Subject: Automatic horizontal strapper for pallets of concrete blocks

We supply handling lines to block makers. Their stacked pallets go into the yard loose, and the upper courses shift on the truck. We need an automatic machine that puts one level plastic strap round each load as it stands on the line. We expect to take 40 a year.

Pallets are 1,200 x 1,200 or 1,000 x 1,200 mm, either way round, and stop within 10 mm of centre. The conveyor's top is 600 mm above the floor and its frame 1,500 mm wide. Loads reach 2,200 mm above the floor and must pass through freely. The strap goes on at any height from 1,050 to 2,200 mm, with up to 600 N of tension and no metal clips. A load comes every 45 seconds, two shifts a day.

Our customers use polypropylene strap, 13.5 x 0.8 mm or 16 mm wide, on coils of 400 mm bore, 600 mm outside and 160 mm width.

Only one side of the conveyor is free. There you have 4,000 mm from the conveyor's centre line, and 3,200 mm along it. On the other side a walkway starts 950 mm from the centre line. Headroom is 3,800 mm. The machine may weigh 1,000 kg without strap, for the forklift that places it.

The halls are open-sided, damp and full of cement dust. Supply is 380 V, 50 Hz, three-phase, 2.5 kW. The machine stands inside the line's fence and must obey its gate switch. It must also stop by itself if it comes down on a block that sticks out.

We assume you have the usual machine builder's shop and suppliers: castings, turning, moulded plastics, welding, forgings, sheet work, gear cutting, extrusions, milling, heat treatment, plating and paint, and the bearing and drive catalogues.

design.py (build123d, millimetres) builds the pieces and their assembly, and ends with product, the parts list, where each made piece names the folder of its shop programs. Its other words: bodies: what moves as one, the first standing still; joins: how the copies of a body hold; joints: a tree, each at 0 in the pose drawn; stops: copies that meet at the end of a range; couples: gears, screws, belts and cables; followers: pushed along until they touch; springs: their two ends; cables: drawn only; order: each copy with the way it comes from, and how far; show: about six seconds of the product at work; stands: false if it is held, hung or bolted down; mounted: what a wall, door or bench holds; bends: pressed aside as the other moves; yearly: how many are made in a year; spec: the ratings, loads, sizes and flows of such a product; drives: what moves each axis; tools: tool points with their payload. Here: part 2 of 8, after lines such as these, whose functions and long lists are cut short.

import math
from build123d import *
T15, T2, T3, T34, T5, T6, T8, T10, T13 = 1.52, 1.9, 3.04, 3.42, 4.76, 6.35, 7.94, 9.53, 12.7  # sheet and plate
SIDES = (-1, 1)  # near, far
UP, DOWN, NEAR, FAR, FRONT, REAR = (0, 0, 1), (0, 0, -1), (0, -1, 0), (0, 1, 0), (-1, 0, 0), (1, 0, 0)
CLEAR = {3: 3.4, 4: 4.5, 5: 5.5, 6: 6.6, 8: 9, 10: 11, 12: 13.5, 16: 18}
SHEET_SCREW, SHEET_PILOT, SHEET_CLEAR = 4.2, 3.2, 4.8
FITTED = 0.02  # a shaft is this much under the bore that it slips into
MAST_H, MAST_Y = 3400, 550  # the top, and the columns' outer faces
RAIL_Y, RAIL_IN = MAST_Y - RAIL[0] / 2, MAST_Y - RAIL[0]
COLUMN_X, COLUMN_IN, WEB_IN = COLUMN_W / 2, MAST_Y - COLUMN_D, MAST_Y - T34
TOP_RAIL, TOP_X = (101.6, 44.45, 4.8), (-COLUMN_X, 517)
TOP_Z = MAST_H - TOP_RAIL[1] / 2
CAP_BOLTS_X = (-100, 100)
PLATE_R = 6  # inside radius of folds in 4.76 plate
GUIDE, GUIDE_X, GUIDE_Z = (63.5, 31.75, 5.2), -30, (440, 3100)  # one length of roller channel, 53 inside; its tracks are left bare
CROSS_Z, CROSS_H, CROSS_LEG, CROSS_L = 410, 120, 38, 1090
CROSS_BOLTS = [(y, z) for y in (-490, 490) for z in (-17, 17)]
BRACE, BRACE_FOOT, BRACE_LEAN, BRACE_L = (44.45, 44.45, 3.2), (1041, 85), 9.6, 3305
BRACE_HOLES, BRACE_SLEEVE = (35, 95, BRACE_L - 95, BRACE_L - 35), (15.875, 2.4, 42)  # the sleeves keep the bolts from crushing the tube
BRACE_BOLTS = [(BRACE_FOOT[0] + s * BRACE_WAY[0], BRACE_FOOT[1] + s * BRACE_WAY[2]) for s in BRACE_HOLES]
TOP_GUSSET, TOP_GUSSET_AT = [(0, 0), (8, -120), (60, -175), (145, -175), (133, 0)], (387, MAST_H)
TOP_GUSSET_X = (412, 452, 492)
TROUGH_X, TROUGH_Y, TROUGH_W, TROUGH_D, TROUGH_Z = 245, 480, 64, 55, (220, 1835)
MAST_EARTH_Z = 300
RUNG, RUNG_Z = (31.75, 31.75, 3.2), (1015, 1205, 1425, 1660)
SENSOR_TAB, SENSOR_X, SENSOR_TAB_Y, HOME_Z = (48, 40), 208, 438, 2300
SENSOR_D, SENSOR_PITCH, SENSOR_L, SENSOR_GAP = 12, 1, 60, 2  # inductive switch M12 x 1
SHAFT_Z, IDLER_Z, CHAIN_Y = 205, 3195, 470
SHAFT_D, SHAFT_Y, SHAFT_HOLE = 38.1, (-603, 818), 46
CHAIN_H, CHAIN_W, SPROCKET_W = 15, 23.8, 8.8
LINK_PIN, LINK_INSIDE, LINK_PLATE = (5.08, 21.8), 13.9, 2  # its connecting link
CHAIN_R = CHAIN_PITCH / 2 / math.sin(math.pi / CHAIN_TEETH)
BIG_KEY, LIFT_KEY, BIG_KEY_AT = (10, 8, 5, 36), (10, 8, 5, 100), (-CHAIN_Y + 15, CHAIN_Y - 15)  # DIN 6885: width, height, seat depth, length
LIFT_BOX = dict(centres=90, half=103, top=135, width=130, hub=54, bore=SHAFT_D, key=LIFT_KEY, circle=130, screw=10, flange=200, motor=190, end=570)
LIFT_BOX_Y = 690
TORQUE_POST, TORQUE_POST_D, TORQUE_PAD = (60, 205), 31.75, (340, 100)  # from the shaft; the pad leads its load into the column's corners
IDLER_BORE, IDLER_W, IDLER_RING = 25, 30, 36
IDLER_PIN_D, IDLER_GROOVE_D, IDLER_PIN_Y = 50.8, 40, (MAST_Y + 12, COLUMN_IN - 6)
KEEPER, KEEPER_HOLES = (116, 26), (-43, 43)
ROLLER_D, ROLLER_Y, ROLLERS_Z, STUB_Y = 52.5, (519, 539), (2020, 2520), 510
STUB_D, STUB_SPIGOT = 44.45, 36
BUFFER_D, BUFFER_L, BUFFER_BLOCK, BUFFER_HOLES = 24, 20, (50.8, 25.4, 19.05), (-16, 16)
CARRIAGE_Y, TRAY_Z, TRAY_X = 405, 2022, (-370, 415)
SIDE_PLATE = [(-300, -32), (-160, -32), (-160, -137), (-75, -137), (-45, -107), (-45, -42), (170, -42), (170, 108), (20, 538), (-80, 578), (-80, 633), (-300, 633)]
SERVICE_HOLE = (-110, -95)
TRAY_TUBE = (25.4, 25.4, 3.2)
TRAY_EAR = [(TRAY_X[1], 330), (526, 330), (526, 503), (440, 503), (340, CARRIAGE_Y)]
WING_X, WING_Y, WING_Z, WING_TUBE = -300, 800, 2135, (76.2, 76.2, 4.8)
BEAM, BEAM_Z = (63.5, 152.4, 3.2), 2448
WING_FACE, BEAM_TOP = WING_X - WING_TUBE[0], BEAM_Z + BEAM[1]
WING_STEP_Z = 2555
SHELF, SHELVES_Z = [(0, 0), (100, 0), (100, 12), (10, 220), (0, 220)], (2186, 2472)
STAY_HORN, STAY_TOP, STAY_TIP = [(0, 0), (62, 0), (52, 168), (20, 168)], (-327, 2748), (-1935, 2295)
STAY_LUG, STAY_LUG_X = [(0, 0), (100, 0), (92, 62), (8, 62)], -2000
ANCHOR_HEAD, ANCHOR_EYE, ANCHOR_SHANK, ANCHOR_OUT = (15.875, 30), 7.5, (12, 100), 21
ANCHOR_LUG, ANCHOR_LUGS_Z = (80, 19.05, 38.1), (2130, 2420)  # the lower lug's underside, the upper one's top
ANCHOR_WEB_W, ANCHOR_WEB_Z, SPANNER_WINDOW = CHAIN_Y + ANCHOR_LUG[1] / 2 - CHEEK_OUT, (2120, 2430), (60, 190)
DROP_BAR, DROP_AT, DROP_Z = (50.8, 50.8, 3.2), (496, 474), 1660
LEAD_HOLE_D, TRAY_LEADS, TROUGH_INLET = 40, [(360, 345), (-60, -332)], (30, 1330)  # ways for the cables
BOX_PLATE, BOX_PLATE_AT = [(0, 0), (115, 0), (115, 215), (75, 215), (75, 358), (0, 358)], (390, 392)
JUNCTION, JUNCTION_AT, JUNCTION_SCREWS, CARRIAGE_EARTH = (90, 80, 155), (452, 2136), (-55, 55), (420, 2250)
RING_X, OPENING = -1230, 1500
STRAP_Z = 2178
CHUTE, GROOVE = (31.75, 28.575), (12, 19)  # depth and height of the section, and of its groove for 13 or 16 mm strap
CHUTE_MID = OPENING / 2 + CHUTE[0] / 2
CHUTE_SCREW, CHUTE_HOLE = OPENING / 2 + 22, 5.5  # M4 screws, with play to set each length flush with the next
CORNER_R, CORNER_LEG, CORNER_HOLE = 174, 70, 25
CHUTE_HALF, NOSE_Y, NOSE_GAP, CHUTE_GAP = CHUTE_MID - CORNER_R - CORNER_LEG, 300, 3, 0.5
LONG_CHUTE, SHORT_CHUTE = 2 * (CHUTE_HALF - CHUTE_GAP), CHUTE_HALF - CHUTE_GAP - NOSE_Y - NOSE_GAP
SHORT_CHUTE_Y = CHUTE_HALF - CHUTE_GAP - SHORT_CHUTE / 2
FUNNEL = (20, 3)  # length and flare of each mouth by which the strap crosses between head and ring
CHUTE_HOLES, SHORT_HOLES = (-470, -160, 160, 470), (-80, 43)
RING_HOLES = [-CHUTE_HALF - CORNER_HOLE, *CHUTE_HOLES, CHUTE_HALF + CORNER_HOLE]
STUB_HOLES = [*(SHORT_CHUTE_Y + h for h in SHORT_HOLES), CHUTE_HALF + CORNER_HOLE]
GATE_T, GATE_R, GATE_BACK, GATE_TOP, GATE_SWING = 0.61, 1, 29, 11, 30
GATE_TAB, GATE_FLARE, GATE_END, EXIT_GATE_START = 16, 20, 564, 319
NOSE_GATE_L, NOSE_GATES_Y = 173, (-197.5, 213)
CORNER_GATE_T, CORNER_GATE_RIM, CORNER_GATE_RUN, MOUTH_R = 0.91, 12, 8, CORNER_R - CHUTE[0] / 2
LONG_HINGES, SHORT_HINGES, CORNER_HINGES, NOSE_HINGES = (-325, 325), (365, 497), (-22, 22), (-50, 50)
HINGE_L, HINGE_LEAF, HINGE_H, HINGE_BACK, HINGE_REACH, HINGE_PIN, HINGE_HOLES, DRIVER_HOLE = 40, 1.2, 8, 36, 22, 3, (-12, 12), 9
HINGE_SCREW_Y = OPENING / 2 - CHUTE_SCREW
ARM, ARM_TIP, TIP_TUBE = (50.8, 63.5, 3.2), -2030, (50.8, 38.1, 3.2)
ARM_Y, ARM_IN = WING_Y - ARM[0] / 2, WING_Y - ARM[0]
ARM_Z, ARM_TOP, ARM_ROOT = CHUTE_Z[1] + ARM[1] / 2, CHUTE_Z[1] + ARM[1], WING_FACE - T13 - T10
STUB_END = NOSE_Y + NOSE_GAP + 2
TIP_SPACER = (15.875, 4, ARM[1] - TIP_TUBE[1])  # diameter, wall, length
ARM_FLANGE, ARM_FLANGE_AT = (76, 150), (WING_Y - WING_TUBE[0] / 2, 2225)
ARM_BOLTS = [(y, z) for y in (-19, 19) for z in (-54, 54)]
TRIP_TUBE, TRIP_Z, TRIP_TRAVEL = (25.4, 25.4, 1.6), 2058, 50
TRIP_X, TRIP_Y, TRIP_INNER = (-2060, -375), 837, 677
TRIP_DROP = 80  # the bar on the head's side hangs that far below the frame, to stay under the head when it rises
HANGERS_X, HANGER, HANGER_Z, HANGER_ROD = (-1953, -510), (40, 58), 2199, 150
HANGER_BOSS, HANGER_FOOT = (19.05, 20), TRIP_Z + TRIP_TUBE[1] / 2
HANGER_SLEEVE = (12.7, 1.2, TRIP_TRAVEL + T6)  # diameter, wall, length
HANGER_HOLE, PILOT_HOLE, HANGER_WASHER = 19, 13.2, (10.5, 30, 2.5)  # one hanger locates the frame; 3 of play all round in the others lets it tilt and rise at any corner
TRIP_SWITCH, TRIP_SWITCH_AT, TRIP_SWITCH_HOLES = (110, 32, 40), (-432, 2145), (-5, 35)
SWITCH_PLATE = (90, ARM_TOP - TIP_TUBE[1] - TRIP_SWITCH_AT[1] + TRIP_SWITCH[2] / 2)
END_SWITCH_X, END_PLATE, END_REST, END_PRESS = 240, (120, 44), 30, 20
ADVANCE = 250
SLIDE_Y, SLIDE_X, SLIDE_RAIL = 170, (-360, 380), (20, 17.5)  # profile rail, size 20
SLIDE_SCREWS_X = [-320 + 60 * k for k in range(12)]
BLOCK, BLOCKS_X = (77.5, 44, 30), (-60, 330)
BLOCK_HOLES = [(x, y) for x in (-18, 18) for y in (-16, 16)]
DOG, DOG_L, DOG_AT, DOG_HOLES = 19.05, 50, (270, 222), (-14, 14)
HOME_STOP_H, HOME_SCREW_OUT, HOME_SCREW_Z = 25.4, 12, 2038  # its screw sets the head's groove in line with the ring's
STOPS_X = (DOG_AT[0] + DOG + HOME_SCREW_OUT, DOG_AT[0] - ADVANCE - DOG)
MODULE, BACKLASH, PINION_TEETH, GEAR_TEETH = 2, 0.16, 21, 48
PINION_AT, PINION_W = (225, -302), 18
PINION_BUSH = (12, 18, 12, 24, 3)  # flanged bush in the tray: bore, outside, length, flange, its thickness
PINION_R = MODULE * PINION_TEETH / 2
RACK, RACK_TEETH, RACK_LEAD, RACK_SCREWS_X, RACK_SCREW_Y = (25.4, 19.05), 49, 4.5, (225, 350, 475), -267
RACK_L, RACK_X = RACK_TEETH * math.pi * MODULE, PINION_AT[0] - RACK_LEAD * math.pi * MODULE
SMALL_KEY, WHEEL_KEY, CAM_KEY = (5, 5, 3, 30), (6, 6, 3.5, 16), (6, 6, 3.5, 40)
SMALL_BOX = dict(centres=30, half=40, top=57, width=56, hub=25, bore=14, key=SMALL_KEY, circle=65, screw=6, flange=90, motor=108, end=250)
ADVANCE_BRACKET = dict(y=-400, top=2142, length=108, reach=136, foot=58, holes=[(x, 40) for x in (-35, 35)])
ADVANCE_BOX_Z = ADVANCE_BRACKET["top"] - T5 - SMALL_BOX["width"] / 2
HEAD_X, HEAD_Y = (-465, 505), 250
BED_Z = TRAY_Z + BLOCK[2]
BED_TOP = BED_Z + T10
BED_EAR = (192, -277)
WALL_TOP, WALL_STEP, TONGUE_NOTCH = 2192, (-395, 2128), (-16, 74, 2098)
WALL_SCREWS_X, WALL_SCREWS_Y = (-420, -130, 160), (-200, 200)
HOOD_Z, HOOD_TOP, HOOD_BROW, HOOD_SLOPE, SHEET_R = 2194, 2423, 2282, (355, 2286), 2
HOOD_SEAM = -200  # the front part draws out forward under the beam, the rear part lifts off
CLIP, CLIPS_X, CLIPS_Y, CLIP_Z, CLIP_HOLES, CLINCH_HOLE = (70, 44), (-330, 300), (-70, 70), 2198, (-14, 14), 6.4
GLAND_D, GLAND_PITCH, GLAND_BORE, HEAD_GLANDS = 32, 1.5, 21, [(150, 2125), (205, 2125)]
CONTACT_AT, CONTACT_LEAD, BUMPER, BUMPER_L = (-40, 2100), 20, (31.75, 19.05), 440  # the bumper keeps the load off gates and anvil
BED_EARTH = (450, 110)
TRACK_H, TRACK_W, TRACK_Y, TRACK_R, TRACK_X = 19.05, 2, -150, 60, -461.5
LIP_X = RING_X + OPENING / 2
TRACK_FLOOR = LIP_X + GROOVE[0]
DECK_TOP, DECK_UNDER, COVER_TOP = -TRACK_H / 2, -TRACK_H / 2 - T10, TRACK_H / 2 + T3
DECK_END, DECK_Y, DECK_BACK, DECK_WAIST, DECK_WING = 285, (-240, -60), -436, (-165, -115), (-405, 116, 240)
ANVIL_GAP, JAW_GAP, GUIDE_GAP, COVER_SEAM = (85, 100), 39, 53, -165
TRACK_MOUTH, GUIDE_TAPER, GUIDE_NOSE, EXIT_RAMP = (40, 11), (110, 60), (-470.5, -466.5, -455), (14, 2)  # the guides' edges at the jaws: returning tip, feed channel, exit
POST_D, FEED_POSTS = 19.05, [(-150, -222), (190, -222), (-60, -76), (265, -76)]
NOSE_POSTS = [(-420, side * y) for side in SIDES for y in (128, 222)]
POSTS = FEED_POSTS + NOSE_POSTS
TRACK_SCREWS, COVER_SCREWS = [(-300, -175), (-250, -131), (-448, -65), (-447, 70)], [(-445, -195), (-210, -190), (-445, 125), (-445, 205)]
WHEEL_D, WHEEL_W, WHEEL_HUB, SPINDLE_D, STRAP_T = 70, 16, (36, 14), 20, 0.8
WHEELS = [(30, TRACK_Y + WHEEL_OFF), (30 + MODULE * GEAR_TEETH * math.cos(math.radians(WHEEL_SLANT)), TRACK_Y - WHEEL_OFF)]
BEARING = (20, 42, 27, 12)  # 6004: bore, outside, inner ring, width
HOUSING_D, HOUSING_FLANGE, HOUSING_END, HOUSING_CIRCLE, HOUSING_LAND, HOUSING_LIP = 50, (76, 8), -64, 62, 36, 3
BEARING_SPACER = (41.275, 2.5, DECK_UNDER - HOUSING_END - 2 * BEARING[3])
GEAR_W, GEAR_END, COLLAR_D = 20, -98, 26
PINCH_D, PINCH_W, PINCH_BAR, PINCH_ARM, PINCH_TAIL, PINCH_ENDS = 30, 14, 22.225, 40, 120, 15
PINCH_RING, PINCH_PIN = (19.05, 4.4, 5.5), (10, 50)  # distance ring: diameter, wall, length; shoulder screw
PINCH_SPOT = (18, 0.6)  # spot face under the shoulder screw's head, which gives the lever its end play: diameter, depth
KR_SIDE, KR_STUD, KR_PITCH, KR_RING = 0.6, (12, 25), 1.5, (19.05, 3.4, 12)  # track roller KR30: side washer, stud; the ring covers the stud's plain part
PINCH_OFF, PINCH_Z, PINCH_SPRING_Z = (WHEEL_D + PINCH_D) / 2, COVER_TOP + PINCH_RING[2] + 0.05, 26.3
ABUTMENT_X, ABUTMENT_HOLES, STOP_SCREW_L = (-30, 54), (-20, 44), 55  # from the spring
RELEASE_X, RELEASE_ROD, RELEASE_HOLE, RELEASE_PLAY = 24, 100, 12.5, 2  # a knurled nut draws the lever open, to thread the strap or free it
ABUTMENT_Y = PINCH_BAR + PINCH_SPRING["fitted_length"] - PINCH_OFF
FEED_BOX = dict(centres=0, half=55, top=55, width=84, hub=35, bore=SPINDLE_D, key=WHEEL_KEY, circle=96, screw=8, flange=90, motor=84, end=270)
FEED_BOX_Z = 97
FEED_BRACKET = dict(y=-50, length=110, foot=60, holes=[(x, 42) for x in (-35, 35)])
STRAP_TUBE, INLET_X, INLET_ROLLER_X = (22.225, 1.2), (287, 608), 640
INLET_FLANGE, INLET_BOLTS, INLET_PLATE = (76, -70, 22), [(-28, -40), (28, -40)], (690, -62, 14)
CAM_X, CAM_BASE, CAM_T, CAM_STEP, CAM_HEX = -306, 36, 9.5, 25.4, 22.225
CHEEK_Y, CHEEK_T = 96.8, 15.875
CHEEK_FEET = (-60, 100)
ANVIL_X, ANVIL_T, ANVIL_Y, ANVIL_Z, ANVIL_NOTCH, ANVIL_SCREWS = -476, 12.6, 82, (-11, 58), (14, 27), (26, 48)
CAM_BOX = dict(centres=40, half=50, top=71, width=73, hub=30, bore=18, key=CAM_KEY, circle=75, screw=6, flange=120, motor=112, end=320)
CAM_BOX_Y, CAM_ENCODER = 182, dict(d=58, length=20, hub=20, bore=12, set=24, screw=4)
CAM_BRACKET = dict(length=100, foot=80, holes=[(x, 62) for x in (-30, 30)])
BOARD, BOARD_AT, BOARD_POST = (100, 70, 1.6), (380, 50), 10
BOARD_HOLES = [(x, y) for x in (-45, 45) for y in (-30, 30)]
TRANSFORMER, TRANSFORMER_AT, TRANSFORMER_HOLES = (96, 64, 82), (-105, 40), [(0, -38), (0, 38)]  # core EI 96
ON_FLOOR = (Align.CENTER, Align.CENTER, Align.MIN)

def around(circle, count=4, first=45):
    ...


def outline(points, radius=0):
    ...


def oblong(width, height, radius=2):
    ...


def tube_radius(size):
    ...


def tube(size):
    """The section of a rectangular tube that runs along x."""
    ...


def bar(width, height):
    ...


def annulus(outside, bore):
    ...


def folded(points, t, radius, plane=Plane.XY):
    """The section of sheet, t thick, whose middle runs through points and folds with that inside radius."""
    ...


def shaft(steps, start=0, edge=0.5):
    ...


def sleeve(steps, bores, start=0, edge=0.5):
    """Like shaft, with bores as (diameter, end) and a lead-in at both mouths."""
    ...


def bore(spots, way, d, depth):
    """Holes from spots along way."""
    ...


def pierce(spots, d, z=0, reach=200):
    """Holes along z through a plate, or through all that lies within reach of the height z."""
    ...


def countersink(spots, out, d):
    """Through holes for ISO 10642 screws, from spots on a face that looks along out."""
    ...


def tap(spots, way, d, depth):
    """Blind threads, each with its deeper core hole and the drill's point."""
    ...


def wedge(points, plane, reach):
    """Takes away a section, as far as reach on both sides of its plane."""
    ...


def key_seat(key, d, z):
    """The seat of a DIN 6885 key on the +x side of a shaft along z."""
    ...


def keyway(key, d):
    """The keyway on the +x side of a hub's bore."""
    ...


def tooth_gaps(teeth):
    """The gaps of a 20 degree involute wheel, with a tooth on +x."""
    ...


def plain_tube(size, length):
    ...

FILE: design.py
def make_buffer_block():
    with BuildPart() as part:
        Box(*BUFFER_BLOCK, align=ON_FLOOR)
        pierce([(0, 0)], 8)
        bore([(x, -BUFFER_BLOCK[1], BUFFER_BLOCK[2] / 2) for x in BUFFER_HOLES], FAR, 6, 2 * BUFFER_BLOCK[1])
    return part.part


def make_top_rail():
    """Its holes for the gusset go through both walls, so that one piece serves both sides."""
    with BuildPart() as part:
        extrude(tube(TOP_RAIL), TOP_X[1] - TOP_X[0])
        pierce([(x - TOP_X[0], 0) for x in CAP_BOLTS_X], CLEAR[10])
        bore([(x - TOP_X[0], 0, 0) for x in CAP_BOLTS_X], UP, 20, TOP_RAIL[1])
        bore([(x - TOP_X[0], -TOP_RAIL[0], 0) for x in TOP_GUSSET_X], FAR, CLEAR[8], 2 * TOP_RAIL[0])
    return part.part


def make_top_tie():
    return plain_tube(TOP_RAIL, 2 * RAIL_IN)


def make_top_gusset():
    with BuildPart() as part:
        extrude(outline(TOP_GUSSET, 4), T6)
        pierce([(x - TOP_GUSSET_AT[0], z - MAST_H) for x, z in BRACE_BOLTS[2:]], CLEAR[10])
        pierce([(x - TOP_GUSSET_AT[0], TOP_Z - MAST_H) for x in TOP_GUSSET_X], CLEAR[8])
    return part.part


def make_brace():
    with BuildPart() as part:
        extrude(tube(BRACE), BRACE_L)
        bore([(s, -BRACE[0], 0) for s in BRACE_HOLES], FAR, CLEAR[10], 2 * BRACE[0])
        bore([(s, 0, 0) for s in BRACE_HOLES], FAR, 16.5, BRACE[0])
    return part.part


def make_brace_sleeve():
    return round_tube(*BRACE_SLEEVE)


def make_cross_member():
    y = (CROSS_H - T5) / 2
    with BuildPart() as part:
        extrude(folded([(-y, CROSS_LEG), (-y, T5 / 2), (y, T5 / 2), (y, CROSS_LEG)], T5, PLATE_R, Plane.YZ), CROSS_L / 2, dir=REAR, both=True)
        pierce(CROSS_BOLTS, CLEAR[10])
    return part.part


def make_trough():
    y = (TROUGH_W - T3) / 2
    with BuildPart() as part:
        extrude(folded([(TROUGH_D, -y), (T3 / 2, -y), (T3 / 2, y), (TROUGH_D, y)], T3, T3), TROUGH_Z[1] - TROUGH_Z[0], dir=UP)
        bore([(TROUGH_INLET[0], 0, TROUGH_INLET[1] - TROUGH_Z[0])], FAR, LEAD_HOLE_D, TROUGH_W)
        bore([(0, 0, MAST_EARTH_Z - TROUGH_Z[0])], REAR, CLEAR[6], T3)
    return part.part


def make_rung():
    return plain_tube(RUNG, TROUGH_X - COLUMN_X)


def make_sensor_tab():
    with BuildPart() as part:
        with BuildSketch():
            Rectangle(*SENSOR_TAB, align=(Align.MIN, Align.CENTER))
        extrude(amount=T6)
        pierce([(SENSOR_X - COLUMN_X, 0)], SENSOR_D)
    return part.part


def make_end_plate():
    with BuildPart() as part:
        with BuildSketch():
            Rectangle(*END_PLATE, align=(Align.MIN, Align.CENTER))
        extrude(amount=T6)
        pierce([(END_SWITCH_X - COLUMN_X + x, 0) for x in TRIP_SWITCH_HOLES], 5)
    return part.part


# ---------------------------------------------------------------- lift drive
def make_cross_shaft():
    """Bright bar; its z is the machine's y."""
    with BuildPart() as part:
        with Locations((0, 0, SHAFT_Y[0])):
            Cylinder(SHAFT_D / 2, SHAFT_Y[1] - SHAFT_Y[0], align=ON_FLOOR)
        for z in BIG_KEY_AT:
            key_seat(BIG_KEY, SHAFT_D, z)
        key_seat(LIFT_KEY, SHAFT_D, LIFT_BOX_Y)
    return part.part


TORQUE_POST_L = LIFT_BOX_Y - LIFT_BOX["width"] / 2 - T6 - MAST_Y - T13


def make_torque_pad():
    with BuildPart() as part:
        extrude(oblong(*TORQUE_PAD, 8), T13)
    return part.part


def make_torque_post():
    with BuildPart() as part:
        Cylinder(TORQUE_POST_D / 2, TORQUE_POST_L, align=ON_FLOOR)
        tap([(0, 0, TORQUE_POST_L)], DOWN, 12, 28)
    return part.part


def make_torque_arm():
    with BuildPart() as part:
        with BuildSketch():
            Circle(LIFT_BOX["circle"] / 2 + 18)
            SlotCenterPoint((TORQUE_POST[0] / 2, TORQUE_POST[1] / 2), TORQUE_POST, 56)
        extrude(amount=T6)
        pierce([(0, 0)], LIFT_BOX["hub"] + 16)
        pierce(around(LIFT_BOX["circle"]), CLEAR[10])
        pierce([TORQUE_POST], CLEAR[12])
    return part.part


def make_idler_pin():
    """From its outer end: head, groove for the keeper, body, journal."""
    outer, inner = IDLER_PIN_Y
    steps = [(IDLER_PIN_D, outer - MAST_Y - T6 - 0.15), (IDLER_GROOVE_D, outer - MAST_Y), (IDLER_PIN_D, outer - CHAIN_Y - IDLER_W / 2), (IDLER_BORE - FITTED, outer - inner)]
    with BuildPart() as part:
        revolve(shaft(steps), Axis.Z)
    return part.part


def make_idler_bush():
    """From its inner end: spigot in the bracket, collar, distance to the idler."""
    inner = IDLER_PIN_Y[1]
    length = CHAIN_Y - IDLER_W / 2 - inner
    with BuildPart() as part:
        revolve(sleeve([(IDLER_PIN_D, COLUMN_IN - inner + 0.1), (IDLER_PIN_D + 5, COLUMN_IN - inner + 6), (IDLER_RING - 2, length)], [(IDLER_BORE + 0.05, length)]), Axis.Z)
    return part.part


def make_keeper():
    """Axle holder after DIN 15058."""
    with BuildPart() as part:
        extrude(oblong(*KEEPER, 3), T6)
        pierce([(x, 0) for x in KEEPER_HOLES], CLEAR[8])
    return part.part


# ---------------------------------------------------------------- carriage
def make_side_plate():
    with BuildPart() as part:
        extrude(outline(SIDE_PLATE, 3), T10)
        pierce([(GUIDE_X, z - TRAY_Z) for z in ROLLERS_Z], STUB_SPIGOT + 0.3)
        pierce([SERVICE_HOLE], 21)
        with BuildSketch():
            with Locations((-CHAIN_R, sum(ANCHOR_LUGS_Z) / 2 - TRAY_Z)):
                RectangleRounded(*SPANNER_WINDOW, 15)
        extrude(amount=T10, mode=Mode.SUBTRACT)
    return part.part


def make_roller_stub():
    length = STUB_Y - CARRIAGE_Y
    with BuildPart() as part:
        revolve(shaft([(STUB_SPIGOT, T10), (STUB_D, length)], edge=1), Axis.Z)
        tap([(0, 0, length)], DOWN, 16, 30)
    return part.part


def make_tray():
    front, rear = TRAY_X
    with BuildPart() as part:
        extrude(outline([(front, -CARRIAGE_Y), (rear, -CARRIAGE_Y), *TRAY_EAR, (front, CARRIAGE_Y)], 3), T6)
        pierce([(x, side * SLIDE_Y) for x in SLIDE_SCREWS_X for side in SIDES], CLEAR[6])
        pierce([(x, DOG_AT[1] + y) for x in STOPS_X for y in DOG_HOLES], CLEAR[6])
        pierce([(PINION_AT[0] + x, ADVANCE_BRACKET["y"] + y) for x, y in ADVANCE_BRACKET["holes"]], CLEAR[8])
        pierce([(DOG_AT[0], DOG_AT[1]), (DOG_AT[0] - ADVANCE, DOG_AT[1])], SENSOR_D)
        pierce([DROP_AT, *TRAY_LEADS], LEAD_HOLE_D)
        pierce([PINION_AT], PINION_BUSH[1])
    return part.part


def make_tray_side():
    return plain_tube(TRAY_TUBE, TRAY_X[1] - TRAY_X[0])


def make_tray_cross():
    return plain_tube(TRAY_TUBE, 2 * (CARRIAGE_Y - TRAY_TUBE[0]))


def make_beam():
    return plain_tube(BEAM, 2 * WING_Y)


def make_wing_tube():
    return plain_tube(WING_TUBE, WING_Y - CARRIAGE_Y)


def make_wing_post():
    return plain_tube(WING_TUBE, BEAM_Z - WING_Z - WING_TUBE[1])


def make_arm_pad():
    with BuildPart() as part:
        extrude(bar(WING_TUBE[0], T13), ARM_FLANGE[1] / 2, both=True)
        pierce([(z, y) for y, z in ARM_BOLTS], 10)
    return part.part


WING_WEB = (WING_Y - WING_TUBE[0] - CARRIAGE_Y, BEAM_Z - WING_Z - WING_TUBE[1])


def make_wing_web():
    with BuildPart() as part:
        Box(*WING_WEB, T3, align=ON_FLOOR)
    return part.part


def make_wing_end():
    step, top = WING_STEP_Z - WING_Z, BEAM_TOP - WING_Z
    with BuildPart() as part:
        extrude(outline([(0, 0), (0, top), (-BEAM[0], top), (-BEAM[0], step), (-WING_TUBE[0], step), (-WING_TUBE[0], 0)], 3), T3)
    return part.part


def make_shelf():
    with BuildPart() as part:
        extrude(outline(SHELF), T6)
    return part.part


def make_stay_horn():
    with BuildPart() as part:
        extrude(outline(STAY_HORN, 3), T10)
        pierce([(STAY_TOP[0] - WING_X + BEAM[0], STAY_TOP[1] - BEAM_TOP)], 10.3)
    return part.part


def make_anchor_web():
    with BuildPart() as part:
        extrude(oblong(ANCHOR_WEB_W, ANCHOR_WEB_Z[1] - ANCHOR_WEB_Z[0], 1), T6)
    return part.part


def make_anchor_lug():
    length, width, height = ANCHOR_LUG
    with BuildPart() as part:
        extrude(bar(width, height), length / 2, both=True)
        pierce([(0, 0)], ANCHOR_SHANK[0] + 0.5)
    return part.part


def make_chain_anchor():
    """From its shoulder. Its flats fit between the plates of a 10A connecting link, whose hardened pin bears in double shear."""
    (d, head), (thread, length) = ANCHOR_HEAD, ANCHOR_SHANK
    with BuildPart() as part:
        revolve(shaft([(thread, -4), (thread - 2.6, 0), (d, head)], -length, 0.8), Axis.Z)
        with Locations(*[(0, side * (LINK_INSIDE - 0.2 + d) / 2, head) for side in SIDES]):
            Box(2 * d, d, 2 * (ANCHOR_EYE + CHAIN_H / 2 + 1), mode=Mode.SUBTRACT)
        bore([(0, -d, head - ANCHOR_EYE)], FAR, LINK_PIN[0] + FITTED, 2 * d)
    return part.part


def make_drop_bar():
    return plain_tube(DROP_BAR, TRAY_Z - T6 - DROP_Z)


def make_box_plate():
    with BuildPart() as part:
        extrude(outline(BOX_PLATE, 3), T5)
        pierce([(JUNCTION_AT[0] - BOX_PLATE_AT[0], JUNCTION_AT[1] - TRAY_Z + z) for z in JUNCTION_SCREWS], CLEAR[6])
        pierce([(JUNCTION_AT[0] - BOX_PLATE_AT[0], JUNCTION_AT[1] - TRAY_Z)], LEAD_HOLE_D)
        pierce([(CARRIAGE_EARTH[0] - BOX_PLATE_AT[0], CARRIAGE_EARTH[1] - TRAY_Z)], CLEAR[6])
    return part.part


# ---------------------------------------------------------------- chute ring
def arm(side):
    with BuildPart() as part:
        extrude(tube(ARM), ARM_ROOT - ARM_TIP)
        bore([(RING_X + s - ARM_TIP, side * (CHUTE_SCREW - ARM_Y), -ARM[1] / 2) for s in RING_HOLES], UP, 4, ARM[2])
    return part.part


def make_near_arm():
    return arm(-1)


def make_far_arm():
    return arm(1)


def make_tip_tube():
    with BuildPart() as part:
        extrude(tube(TIP_TUBE), ARM_IN, both=True)
        bore([(s, CHUTE_SCREW - ARM_Y, -TIP_TUBE[1] / 2) for s in RING_HOLES], UP, 4, TIP_TUBE[2])
    return part.part


def make_ring_stub():
    """From its free end; its threads lie on its middle line."""
    with BuildPart() as part:
        extrude(tube(ARM), ARM_IN - STUB_END)
        bore([(s - STUB_END, 0, -ARM[1] / 2) for s in STUB_HOLES], UP, 4, ARM[2])
    return part.part


def make_arm_flange():
    with BuildPart() as part:
        extrude(oblong(*ARM_FLANGE, 4), T10)
        pierce(ARM_BOLTS, CLEAR[10])
    return part.part


def make_arm_cap():
    with BuildPart() as part:
        extrude(oblong(*ARM[:2], tube_radius(ARM)), T3)
    return part.part


def make_stay_lug():
    with BuildPart() as part:
        extrude(outline(STAY_LUG, 4), T10)
        pierce([(STAY_TIP[0] - STAY_LUG_X, STAY_TIP[1] - ARM_TOP)], 10.3)
    return part.part


def chute_corners():
    """The chute's section about its middle; the groove opens toward +u."""
    u, v, floor, half = CHUTE[0] / 2, CHUTE[1] / 2, CHUTE[0] / 2 - GROOVE[0], GROOVE[1] / 2
    return [(-u, -v), (u, -v), (u, -half), (floor, -half), (floor, half), (u, half), (u, v), (-u, v)]


def hinge_screws(hinges):
    """From the groove's mouth, along the chute and inward."""
    return [(s + x, HINGE_SCREW_Y) for s in hinges for x in HINGE_HOLES]


def chute(length, holes, hinges):
    with BuildPart() as part:
        with BuildSketch(Plane.YZ):
            Polygon(*chute_corners(), align=None)
        extrude(amount=length / 2, both=True)
        pierce([(s, CHUTE_MID - CHUTE_SCREW) for s in holes], CHUTE_HOLE)
        tap([(s, u + CHUTE[0] / 2, -CHUTE[1] / 2) for s, u in hinge_screws(hinges)], UP, 4, 8)
    return part.part


def make_long_chute():
    return chute(LONG_CHUTE, CHUTE_HOLES, LONG_HINGES)


FUNNEL_ANGLE = math.degrees(math.atan2(FUNNEL[1], FUNNEL[0]))
FUNNEL_FLOOR = Plane((FUNNEL[0] - SHORT_CHUTE / 2, CHUTE[0] / 2 - GROOVE[0], 0), x_dir=Vector(REAR).rotate(Axis.Z, FUNNEL_ANGLE), z_dir=Vector(FAR).rotate(Axis.Z, FUNNEL_ANGLE))


def make_short_chute():
    """The groove's floor and both its walls flare out where the strap comes in from the head."""
    (length, flare), half = FUNNEL, GROOVE[1] / 2
    with BuildPart() as part:
        add(chute(SHORT_CHUTE, SHORT_HOLES, [s - SHORT_CHUTE_Y for s in SHORT_HINGES]))
        with BuildSketch(FUNNEL_FLOOR):
            Polygon((-2 * length, -half - 2 * flare), (length, -half + flare), (length, half - flare), (-2 * length, half + 2 * flare), align=None)
        extrude(amount=CHUTE[0], mode=Mode.SUBTRACT)
    return part.part


def make_entry_chute():
    """The switch in its middle sees the tip come round, and slows the feed."""
    with BuildPart() as part:
        add(chute(SHORT_CHUTE, [-s for s in SHORT_HOLES], [SHORT_CHUTE_Y - s for s in SHORT_HINGES]))
        bore([(0, -CHUTE[0], 0)], FAR, SENSOR_D, 2 * CHUTE[0])
    return part.part


CORNER_SEAT = Pos(CORNER_LEG, CORNER_R, -CHUTE[1] / 2) * Rot(0, 0, 45) * Pos(0, -MOUTH_R)  # under the middle of a corner's mouth


def make_chute_corner():
    """It starts along +x and turns left."""
    reach, off = CORNER_LEG + CORNER_R, CHUTE_SCREW - CHUTE_MID
    with BuildPart() as part:
        with BuildLine() as path:
            FilletPolyline((0, 0), (reach, 0), (reach, reach), radius=CORNER_R)
        with BuildSketch(Plane.YZ):
            Polygon(*chute_corners(), align=None)
        sweep(path=path.wire())
        pierce([(CORNER_HOLE, -off), (reach + off, reach - CORNER_HOLE)], CHUTE_HOLE)
        tap([(CORNER_SEAT * Pos(s, u)).position for s, u in hinge_screws(CORNER_HINGES)], UP, 4, 8)
    return part.part


def gate(start, end, hinges, seat=CHUTE[1] / 2):
    """From the mouth's lower edge on the face that its hinges sit on, which lies seat under the strap's middle. The strap runs along +x."""
    base, lip, top, flare = -HINGE_H - GATE_T / 2, GATE_T / 2, seat + GATE_TOP, math.radians(GATE_FLARE)
    tab = [(start, lip), (start - 1, lip), (start - 1 - GATE_TAB * math.cos(flare), lip + GATE_TAB * math.sin(flare))]
    with BuildPart() as part:
        extrude(folded([(-GATE_BACK, base), (lip, base), (lip, top)], GATE_T, GATE_R, Plane.YZ.offset(start)), end - start, dir=REAR)
        extrude(folded(tab, GATE_T, GATE_R, Plane.XY.offset(top)), top + HINGE_H / 2, dir=DOWN)
        pierce(hinge_screws(hinges), DRIVER_HOLE)
    return part.part


def make_long_gate():
    return gate(-GATE_END, GATE_END, LONG_HINGES)


def make_exit_gate():
    return gate(EXIT_GATE_START, GATE_END, SHORT_HINGES)


def make_entry_gate():
    return gate(-GATE_END, -NOSE_Y - NOSE_GAP, [-s for s in SHORT_HINGES])


def make_nose_gate():
    return gate(-NOSE_GATE_L / 2, NOSE_GATE_L / 2, NOSE_HINGES, -DECK_UNDER)


def make_corner_gate():
    """It carries the corner's lip, which stands along its hollow edge."""
    with BuildPart() as part:
        with BuildSketch(Plane.XY.offset(-HINGE_H)):
            with Locations((0, MOUTH_R)):
                Circle(MOUTH_R + CORNER_GATE_RIM)
            Polygon((0, MOUTH_R), (-2 * MOUTH_R, -MOUTH_R), (2 * MOUTH_R, -MOUTH_R), align=None, mode=Mode.INTERSECT)
            Rectangle(2 * CORNER_HINGES[1] + HINGE_L, GATE_BACK, align=(Align.CENTER, Align.MAX))
            with Locations((0, MOUTH_R)):
                Circle(MOUTH_R - GATE_T, mode=Mode.SUBTRACT)
        extrude(amount=-CORNER_GATE_T)
        pierce(hinge_screws(CORNER_HINGES), DRIVER_HOLE)
    return part.part


def make_corner_lip():
    with BuildPart() as part:
        with BuildSketch(Plane.XY.offset(-HINGE_H)):
            with BuildLine():
                arc = CenterArc((0, MOUTH_R), MOUTH_R - GATE_T / 2, 225, 90)
                knee = arc @ 0 - (arc % 0) * CORNER_GATE_RUN
                FilletPolyline(knee - (arc % 0).rotate(Axis.Z, -GATE_FLARE) * GATE_TAB, knee, arc @ 0, radius=GATE_R + GATE_T / 2)
                Line(arc @ 1, arc @ 1 + (arc % 1) * CORNER_GATE_RUN)
            trace(line_width=GATE_T)
        extrude(amount=HINGE_H + CHUTE[1] / 2 + GATE_TOP, dir=UP)
    return part.part


def round_tube(d, wall, length):
    with BuildPart() as part:
        extrude(annulus(d, d - 2 * wall), length)
    return part.part


def make_tip_spacer():
    return round_tube(*TIP_SPACER)


def hanger(hole):
    with BuildPart() as part:
        with BuildSketch():
            Rectangle(*HANGER, align=(Align.CENTER, Align.MIN))
        extrude(amount=T6)
        pierce([(0, TRIP_Y - WING_Y)], hole)
    return part.part


def make_hanger():
    return hanger(HANGER_HOLE)


def make_pilot_hanger():
    return hanger(PILOT_HOLE)


def make_hanger_sleeve():
    return round_tube(*HANGER_SLEEVE)


def make_switch_plate():
    with BuildPart() as part:
        with BuildSketch():
            with Locations((0, SWITCH_PLATE[1] / 2 - TRIP_SWITCH[2] / 2)):
                RectangleRounded(*SWITCH_PLATE, 3)
        extrude(amount=T3)
        pierce([(x, 0) for x in TRIP_SWITCH_HOLES], CLEAR[5])
    return part.part


def make_trip_rail():
    return plain_tube(TRIP_TUBE, TRIP_X[1] - TRIP_X[0])


def make_hanger_boss():
    with BuildPart() as part:
        Cylinder(HANGER_BOSS[0] / 2, HANGER_BOSS[1], align=ON_FLOOR)
        pierce([(0, 0)], 10)
    return part.part


def make_trip_cross():
    return plain_tube(TRIP_TUBE, 2 * TRIP_Y - TRIP_TUBE[0])


def make_trip_inner_rail():
    return plain_tube(TRIP_TUBE, TRIP_X[1] - RING_X + TRIP_INNER - TRIP_TUBE[0] / 2)


def make_trip_link():
    return plain_tube(TRIP_TUBE, TRIP_Y - TRIP_INNER - TRIP_TUBE[0])


def make_trip_post():
    return plain_tube(TRIP_TUBE, TRIP_DROP - TRIP_TUBE[1])


def make_trip_bar():
    """It closes the frame on the head's side."""
    return plain_tube(TRIP_TUBE, 2 * TRIP_INNER + TRIP_TUBE[0])


# ---------------------------------------------------------------- head slide
def make_stop_dog():
    with BuildPart() as part:
        extrude(bar(DOG, DOG), DOG_L / 2, both=True)
        pierce([(s, 0) for s in DOG_HOLES], 6)
    return part.part


def make_home_stop():
    """From the middle of its foot."""
    with BuildPart() as part:
        Box(DOG_L, DOG, HOME_STOP_H, align=ON_FLOOR)
        pierce([(s, 0) for s in DOG_HOLES], 6)
        bore([(0, -DOG, HOME_SCREW_Z - TRAY_Z)], FAR, 8, 2 * DOG)
    return part.part


def make_rack():
    """From the start of its pitch line; the teeth point to -y."""
    width, height = RACK
    step, slope = math.pi * MODULE, math.tan(math.radians(20))
    gap = [(side * (step / 4 + BACKLASH / 2 - y * slope), y) for side, y in ((-1, -MODULE - 1), (1, -MODULE - 1), (1, 1.25 * MODULE), (-1, 1.25 * MODULE))]
    with BuildPart() as part:
        with BuildSketch():
            with Locations((0, -MODULE)):
                Rectangle(RACK_L, width, align=Align.MIN)
            with Locations(*[((k + 0.5) * step, 0) for k in range(RACK_TEETH)]):
                Polygon(*gap, align=None, mode=Mode.SUBTRACT)
        extrude(amount=height / 2, both=True)
        pierce([(x - RACK_X, RACK_SCREW_Y - PINION_AT[1] - PINION_R) for x in RACK_SCREWS_X], 6)
    return part.part


PINION_Z = BED_Z - RACK[1] - 0.5
PINION_NECK, PINION_L = (ADVANCE_BOX_Z + side * (SMALL_BOX["width"] / 2 + 3) - PINION_Z for side in SIDES)
PINION_STUB = PINION_Z - TRAY_Z + PINION_BUSH[2] - PINION_BUSH[4]

def make_pinion():
    with BuildPart() as part:
        revolve(shaft([(PINION_BUSH[0] - 2 * FITTED, 0), (2 * (PINION_R + MODULE), PINION_W), (20, PINION_NECK), (SMALL_BOX["bore"] - FITTED, PINION_L)], -PINION_STUB), Axis.Z)
        extrude(tooth_gaps(PINION_TEETH), PINION_W, mode=Mode.SUBTRACT)
        key_seat(SMALL_KEY, SMALL_BOX["bore"], ADVANCE_BOX_Z - PINION_Z)
        tap([(0, 0, PINION_L)], DOWN, 5, 12)
    return part.part


def box_face(box, y, z):
    """Holes for a gearbox's output and screws, in the level flange at the height z."""
    pierce([(0, y)], box["hub"] + 6, z, T5)
    pierce([(u, y + v) for u, v in around(box["circle"])], CLEAR[box["screw"]], z, T5)


def make_advance_bracket():
    """From the middle of its heel on the tray."""
    size = ADVANCE_BRACKET
    top = size["top"] - TRAY_Z - T5 / 2
    with BuildPart() as part:
        extrude(folded([(size["foot"], T5 / 2), (T5 / 2, T5 / 2), (T5 / 2, top), (size["reach"], top)], T5, PLATE_R, Plane.YZ), size["length"] / 2, dir=REAR, both=True)
        pierce(size["holes"], CLEAR[8], 0, 2 * T5)
        box_face(SMALL_BOX, PINION_AT[1] - size["y"], top)
    return part.part


# ---------------------------------------------------------------- head: bed and casing
CAM_BRACKET_Y = CAM_BOX_Y - CAM_BOX["width"] / 2 - T5
FEED_FEET = [(WHEELS[0][0] + x, FEED_BRACKET["y"] + y) for x, y in FEED_BRACKET["holes"]]
CAM_FEET = [(CAM_X + x, CAM_BRACKET_Y + y) for x, y in CAM_BRACKET["holes"]]
CHEEK_BOLTS = [(CAM_X + x, side * (CHEEK_Y + CHEEK_T / 2)) for side in SIDES for x in CHEEK_FEET]
BLOCK_SCREWS = [(x + u, side * SLIDE_Y + v) for side in SIDES for x in BLOCKS_X for u, v in BLOCK_HOLES]
DOG_SCREWS = [(DOG_AT[0], DOG_AT[1] + y) for y in DOG_HOLES] + [(x, RACK_SCREW_Y) for x in RACK_SCREWS_X]
BOARD_POSTS = [(BOARD_AT[0] + x, BOARD_AT[1] + y) for x, y in BOARD_HOLES]
TRANSFORMER_SCREWS = [(TRANSFORMER_AT[0] + x, TRANSFORMER_AT[1] + y) for x, y in TRANSFORMER_HOLES]


def make_head_bed():
    front, rear = HEAD_X
    with BuildPart() as part:
        extrude(outline([(front, -HEAD_Y), (BED_EAR[0], -HEAD_Y), BED_EAR, (rear, BED_EAR[1]), (rear, HEAD_Y), (front, HEAD_Y)], 2), T10)
        pierce(BLOCK_SCREWS, CLEAR[5])
        pierce([*POSTS, *DOG_SCREWS, BED_EARTH], CLEAR[6])
        pierce(CAM_FEET + CHEEK_BOLTS, CLEAR[8])
        pierce(FEED_FEET, 8)
        pierce(BOARD_POSTS, 3)
        pierce(TRANSFORMER_SCREWS, 5)
        for side in SIDES:
            tap([(x, side * HEAD_Y, T10 / 2) for x in WALL_SCREWS_X], (0, -side, 0), 4, 11)
        tap([(front, y, T10 / 2) for y in WALL_SCREWS_Y], REAR, 4, 14)
        tap([(rear, y, T10 / 2) for y in WALL_SCREWS_Y], FRONT, 4, 11)
    return part.part


def make_side_wall():
    """Stepped under the deck's nose and over the bed's ear."""
    front, rear = HEAD_X
    step, top, ear = WALL_STEP[1] - BED_Z, WALL_TOP - BED_Z, T10 + 0.5
    with BuildPart() as part:
        extrude(outline([(front, 0), (BED_EAR[0] - 3, 0), (BED_EAR[0] - 3, ear), (rear, ear), (rear, top), (WALL_STEP[0], top), (WALL_STEP[0], step), (front, step)], 1), T15)
        pierce([(x, T10 / 2) for x in WALL_SCREWS_X], CLEAR[4])
        pierce([(x, CLIP_Z + CLIP_HOLES[0] - BED_Z) for x in CLIPS_X], SHEET_PILOT)
    return part.part


def make_front_wall():
    """The tongue drops into its notch."""
    near, far, floor = TONGUE_NOTCH
    top, floor = WALL_STEP[1] - BED_Z, floor - BED_Z
    with BuildPart() as part:
        extrude(outline([(-HEAD_Y, 0), (HEAD_Y, 0), (HEAD_Y, top), (far, top), (far, floor), (near, floor), (near, top), (-HEAD_Y, top)], 1), T15)
        pierce([(y, T10 / 2) for y in WALL_SCREWS_Y], CLEAR[4])
        pierce([(CONTACT_AT[0], CONTACT_AT[1] - BED_Z)], 12.4)
    return part.part


def make_bumper():
    """Its z points to the load."""
    with BuildPart() as part:
        extrude(bar(*BUMPER[::-1]), BUMPER_L / 2, both=True)
        countersink([(y, 0, BUMPER[0] / 2) for y in WALL_SCREWS_Y], UP, 4)
    return part.part


def make_rear_wall():
    with BuildPart() as part:
        with BuildSketch():
            RectangleRounded(2 * HEAD_Y, WALL_TOP - BED_Z, 1, align=(Align.CENTER, Align.MIN))
            with Locations((TRACK_Y, WALL_TOP - BED_Z)):
                SlotCenterToCenter(2 * (WALL_TOP - STRAP_Z), STRAP_TUBE[0] + 1, rotation=90, mode=Mode.SUBTRACT)
        extrude(amount=T15)
        pierce([(TRACK_Y + y, STRAP_Z + z - BED_Z) for y, z in INLET_BOLTS], CLEAR[6])
        pierce([(y, T10 / 2) for y in WALL_SCREWS_Y], CLEAR[4])
        pierce([(y, CLIP_Z + CLIP_HOLES[0] - BED_Z) for y in CLIPS_Y], SHEET_PILOT)
        pierce([(y, z - BED_Z) for y, z in HEAD_GLANDS], GLAND_D + 0.4)
    return part.part


def hood_lines(out):
    """The hood from brow to seam and from seam to tail, out beyond the middle of its sheet; heights from its lower edge."""
    front, rear, top = HEAD_X[0] + T15 / 2 - out, HEAD_X[1] + T15 / 2 + out, HOOD_TOP - HOOD_Z + out
    return [(front, HOOD_BROW - HOOD_Z), (front, top), (HOOD_SEAM - 0.5, top)], [(HOOD_SEAM + 0.5, top), (HOOD_SLOPE[0] + out / 2, top), (rear, HOOD_SLOPE[1] - HOOD_Z + out / 2), (rear, 0)]


def make_front_hood():
    with BuildPart() as part:
        extrude(folded(hood_lines(0)[0], T15, SHEET_R, Plane.XZ), HEAD_Y, dir=FAR, both=True)
    return part.part


def make_front_hood_side():
    edge = hood_lines(T15 / 2)[0]
    with BuildPart() as part:
        extrude(outline([(edge[0][0], 0), *edge[1:], (edge[-1][0], 0)], SHEET_R), T15)
        pierce([(CLIPS_X[0], CLIP_Z + CLIP_HOLES[1] - HOOD_Z)], CLINCH_HOLE)
    return part.part


def make_hood():
    with BuildPart() as part:
        extrude(folded(hood_lines(0)[1], T15, SHEET_R, Plane.XZ), HEAD_Y, dir=FAR, both=True)
        bore([(HEAD_X[1], y, CLIP_Z + CLIP_HOLES[1] - HOOD_Z) for y in CLIPS_Y], REAR, CLINCH_HOLE, T15)
    return part.part


def make_hood_side():
    edge = hood_lines(T15 / 2)[1]
    with BuildPart() as part:
        extrude(outline([(edge[0][0], 0), *edge], SHEET_R), T15)
        pierce([(CLIPS_X[1], CLIP_Z + CLIP_HOLES[1] - HOOD_Z)], CLINCH_HOLE)
    return part.part


def make_hood_clip():
    with BuildPart() as part:
        extrude(oblong(*CLIP, 10), T3)
        pierce([(0, z) for z in CLIP_HOLES], CLEAR[5])
    return part.part


# ---------------------------------------------------------------- head: strap path and feed
def station(k, x, y):
    """A point of the first wheel's pinch gear, from that wheel; at the second wheel all is turned half round."""
    way = 1 - 2 * k
    return WHEELS[k][0] + way * x, WHEELS[k][1] + way * y


PINCH_ROLLERS = [station(k, 0, -PINCH_OFF) for k in (0, 1)]
PINCH_PIVOTS = [station(k, -PINCH_ARM, -PINCH_OFF) for k in (0, 1)]
ABUTMENT_SCREWS = [station(k, x - PINCH_ARM - PINCH_TAIL, ABUTMENT_Y) for k in (0, 1) for x in ABUTMENT_HOLES]
HOUSING_SCREWS = [(x + u, y + v) for x, y in WHEELS for u, v in around(HOUSING_CIRCLE)]
NOSE_SCREWS = [(LIP_X - u, y + s) for y in NOSE_GATES_Y for s, u in hinge_screws(NOSE_HINGES)]
FEED_SIDE = [(DECK_WING[0], -NOSE_Y), (DECK_WING[0], DECK_Y[0]), (DECK_END, DECK_Y[0]), (DECK_END, DECK_Y[1]), (DECK_WAIST[0], DECK_Y[1]), DECK_WAIST, (DECK_BACK, DECK_WAIST[1])]
EXIT_SIDE = [(DECK_BACK, DECK_WING[1]), DECK_WING[:2], (DECK_WING[0], DECK_WING[2]), (DECK_BACK, DECK_WING[2]), (DECK_BACK, NOSE_Y)]


def nose(side):
    """The front edge of decks and covers from the anvil's ramp outward."""
    return [(ANVIL_X + 1, side * ANVIL_GAP[0]), (LIP_X, side * ANVIL_GAP[1]), (LIP_X, side * NOSE_Y)]


def track_holes():
    pierce(FEED_POSTS + ABUTMENT_SCREWS, CLEAR[6])
    pierce(PINCH_PIVOTS, 10.1)
    pierce(COVER_SCREWS, CLEAR[5])


def guide_holes():
    """The guides stay in place on flush screws when their covers are off."""
    track_holes()
    countersink([(x, y, TRACK_H) for x, y in NOSE_POSTS + TRACK_SCREWS], UP, 6)


def deck(side, back, ramp, ramp_y):
    """No deck lies under the jaws. A ramp at its first edge lifts a drooping tip."""
    length, drop = ramp
    with BuildPart() as part:
        extrude(outline([(DECK_BACK, side * JAW_GAP), (ANVIL_X + 1, side * JAW_GAP), *nose(side), *back], 2), T10)
        wedge([(ramp_y - length, T10 - 2 * drop), (ramp_y + length, T10), (ramp_y - length, T10)], Plane.YZ.offset(DECK_BACK), 50)
        pierce(POSTS, CLEAR[6])
        pierce(TRACK_SCREWS, 6)
        pierce(COVER_SCREWS, 5)
        pierce(NOSE_SCREWS, 4)
    return part.part


def make_deck():
    with BuildPart() as part:
        add(deck(-1, FEED_SIDE, FUNNEL, -NOSE_Y))
        pierce(WHEELS, HOUSING_LAND - 2)
        pierce(ABUTMENT_SCREWS, 6)
        pierce(HOUSING_SCREWS, 5)
        pierce(PINCH_PIVOTS, 8)
    return part.part


def make_exit_deck():
    return deck(1, EXIT_SIDE[::-1], EXIT_RAMP, JAW_GAP)


def make_deck_post():
    length = STRAP_Z + DECK_UNDER - BED_TOP
    with BuildPart() as part:
        Cylinder(POST_D / 2, length, align=ON_FLOOR)
        tap([(0, 0, 0)], UP, 6, 18)
        tap([(0, 0, length)], DOWN, 6, 18)
    return part.part


def feed_guide(outer):
    """One wall of the channel that leads the strap from a flared mouth past the wheels, round, and 30 straight into the front gripper.
    The outer one then falls back, so that the strap can follow the gripper; its front leads the returning tip past that jaw's corner."""
    way, (mouth, flare), (taper, relief) = 1 if outer else -1, TRACK_MOUTH, GUIDE_TAPER
    off = way * TRACK_W / 2
    front = [(GUIDE_NOSE[1], -JAW_GAP), (GUIDE_NOSE[0], -JAW_GAP), (GUIDE_NOSE[0], -relief), (TRACK_FLOOR, -taper), (TRACK_FLOOR, FUNNEL[0] - NOSE_Y), (TRACK_FLOOR + FUNNEL[1] + 1, -NOSE_Y)]
    back = [*front, *FEED_SIDE[:3]] if outer else [(TRACK_X - off, -GUIDE_GAP), (DECK_BACK, -GUIDE_GAP), *FEED_SIDE[:2:-1]]
    with BuildPart() as part:
        with BuildSketch() as plan:
            with BuildLine():
                wall = FilletPolyline((DECK_END - mouth, TRACK_Y - off), (TRACK_X - off, TRACK_Y - off), (TRACK_X - off, -relief), radius=TRACK_R + off)
                Polyline(wall @ 1, *back, (DECK_END, TRACK_Y - way * flare), wall @ 0)
            make_face()
            hollow = [FEED_SIDE[1]] if outer else FEED_SIDE[5:]
            fillet([v for v in plan.vertices() if any(math.dist((v.X, v.Y), p) < 0.1 for p in hollow)], 6)
            with Locations(WHEELS[1 if outer else 0]):
                Circle(WHEEL_D / 2 + 1.5, mode=Mode.SUBTRACT)
            with Locations(PINCH_ROLLERS[0 if outer else 1]):
                Circle(PINCH_D / 2 + 3, mode=Mode.SUBTRACT)
            fillet([v for v in plan.vertices() if abs(v.Y - TRACK_Y + off) < 0.01 and abs(v.X - WHEELS[0][0]) < 100], 0.8)
        extrude(amount=TRACK_H)
        guide_holes()
    return part.part


def make_outer_guide():
    return feed_guide(True)


def make_inner_guide():
    return feed_guide(False)


def make_exit_guide():
    """Its ramp leads the strap from the rear gripper into the chute's groove."""
    with BuildPart() as part:
        with BuildSketch() as plan:
            Polygon((GUIDE_NOSE[2], GUIDE_GAP), (DECK_BACK, GUIDE_GAP), *EXIT_SIDE, (TRACK_FLOOR, NOSE_Y), (TRACK_FLOOR, DECK_WING[1]), align=None)
            fillet(plan.vertices().filter_by(lambda v: abs(v.X - DECK_BACK) < 0.1 and GUIDE_GAP + 1 < v.Y < NOSE_Y - 1), 6)
        extrude(amount=TRACK_H)
        guide_holes()
    return part.part


def make_feed_cover():
    with BuildPart() as part:
        extrude(outline([(COVER_SEAM, DECK_Y[0]), *FEED_SIDE[2:5]], 2), T3)
        track_holes()
        pierce(WHEELS, WHEEL_HUB[0] + 6)
        pierce(PINCH_ROLLERS, PINCH_D + 5)
    return part.part


def make_track_cover():
    """It and the exit cover lift off after two thumb screws each, to clear a jam."""
    with BuildPart() as part:
        extrude(outline([*nose(-1), *FEED_SIDE[:2], (COVER_SEAM - 1, DECK_Y[0]), (COVER_SEAM - 1, DECK_WAIST[1]), FEED_SIDE[-1], (DECK_BACK, -ANVIL_GAP[0])], 2), T3)
        track_holes()
    return part.part


def make_exit_cover():
    with BuildPart() as part:
        extrude(outline([*nose(1), *EXIT_SIDE[::-1], (DECK_BACK, ANVIL_GAP[0])], 2), T3)
        track_holes()
    return part.part


def make_spindle_housing():
    """From the face that bears on the deck, which shuts in two 6004 bearings and their spacer."""
    depth = DECK_UNDER - HOUSING_END
    with BuildPart() as part:
        revolve(sleeve([HOUSING_FLANGE, (HOUSING_D, depth + HOUSING_LIP)], [(BEARING[1] - FITTED, depth), (HOUSING_LAND, depth + HOUSING_LIP)]), Axis.Z)
        pierce(around(HOUSING_CIRCLE), CLEAR[5])
    return part.part


def make_bearing_spacer():
    return round_tube(*BEARING_SPACER)


WHEEL_KEYS_Z = (GEAR_END + GEAR_W - 4, WHEEL_HUB[1] / 2)


def spindle(top, keys):
    with BuildPart() as part:
        revolve(shaft([(SPINDLE_D, DECK_UNDER), (COLLAR_D, -WHEEL_W / 2), (SPINDLE_D, top)], GEAR_END), Axis.Z)
        for z in keys:
            key_seat(WHEEL_KEY, SPINDLE_D, z)
    return part.part


def make_drive_spindle():
    return spindle(FEED_BOX_Z + FEED_BOX["width"] / 2, (*WHEEL_KEYS_Z, FEED_BOX_Z))


def make_short_spindle():
    return spindle(WHEEL_W / 2 + WHEEL_HUB[1], WHEEL_KEYS_Z)


WHEEL_SET_Z, GEAR_SET_Z = (WHEEL_W + WHEEL_HUB[1]) / 2, GEAR_END + GEAR_W + 5


def make_strap_wheel():
    """Its rim is knurled."""
    top = WHEEL_W / 2 + WHEEL_HUB[1]
    with BuildPart() as part:
        revolve(sleeve([(WHEEL_D, WHEEL_W / 2), (WHEEL_HUB[0], top)], [(SPINDLE_D + FITTED, top)], -WHEEL_W / 2), Axis.Z)
        keyway(WHEEL_KEY, SPINDLE_D)
        bore([(0, 0, WHEEL_SET_Z)], FAR, 6, WHEEL_HUB[0])
    return part.part


def make_spur_gear():
    length = HOUSING_END - GEAR_END
    with BuildPart() as part:
        revolve(sleeve([(MODULE * (GEAR_TEETH + 2), GEAR_W), (WHEEL_HUB[0], length - HOUSING_LIP - 0.5), (COLLAR_D + 0.8, length)], [(SPINDLE_D + FITTED, length)], edge=0.3), Axis.Z)
        extrude(tooth_gaps(GEAR_TEETH), GEAR_W, mode=Mode.SUBTRACT)
        keyway(WHEEL_KEY, SPINDLE_D)
        bore([(0, 0, GEAR_SET_Z - GEAR_END)], FAR, 6, WHEEL_HUB[0])
    return part.part


def pinch_lever(arm, tail, pivot):
    """From its pivot; the roller's stud has the fine thread M12 x 1.5."""
    with BuildPart() as part:
        with Locations((-tail - PINCH_ENDS, 0, 0)):
            Box(tail + arm + 2 * PINCH_ENDS, PINCH_BAR, PINCH_BAR, align=(Align.MIN, Align.CENTER, Align.CENTER))
        pierce([(0, 0)], pivot)
        pierce([(arm, 0)], KR_STUD[0])
    return part.part


def make_pinch_lever():
    with BuildPart() as part:
        add(pinch_lever(PINCH_ARM, PINCH_TAIL, PINCH_PIN[0]))
        bore([(0, 0, PINCH_BAR / 2)], DOWN, *PINCH_SPOT)
        bore([(RELEASE_X - PINCH_TAIL, -PINCH_BAR, PINCH_SPRING_Z - PINCH_Z - PINCH_BAR / 2)], FAR, 6, 2 * PINCH_BAR)
    return part.part


def make_roller_ring():
    return round_tube(*KR_RING)
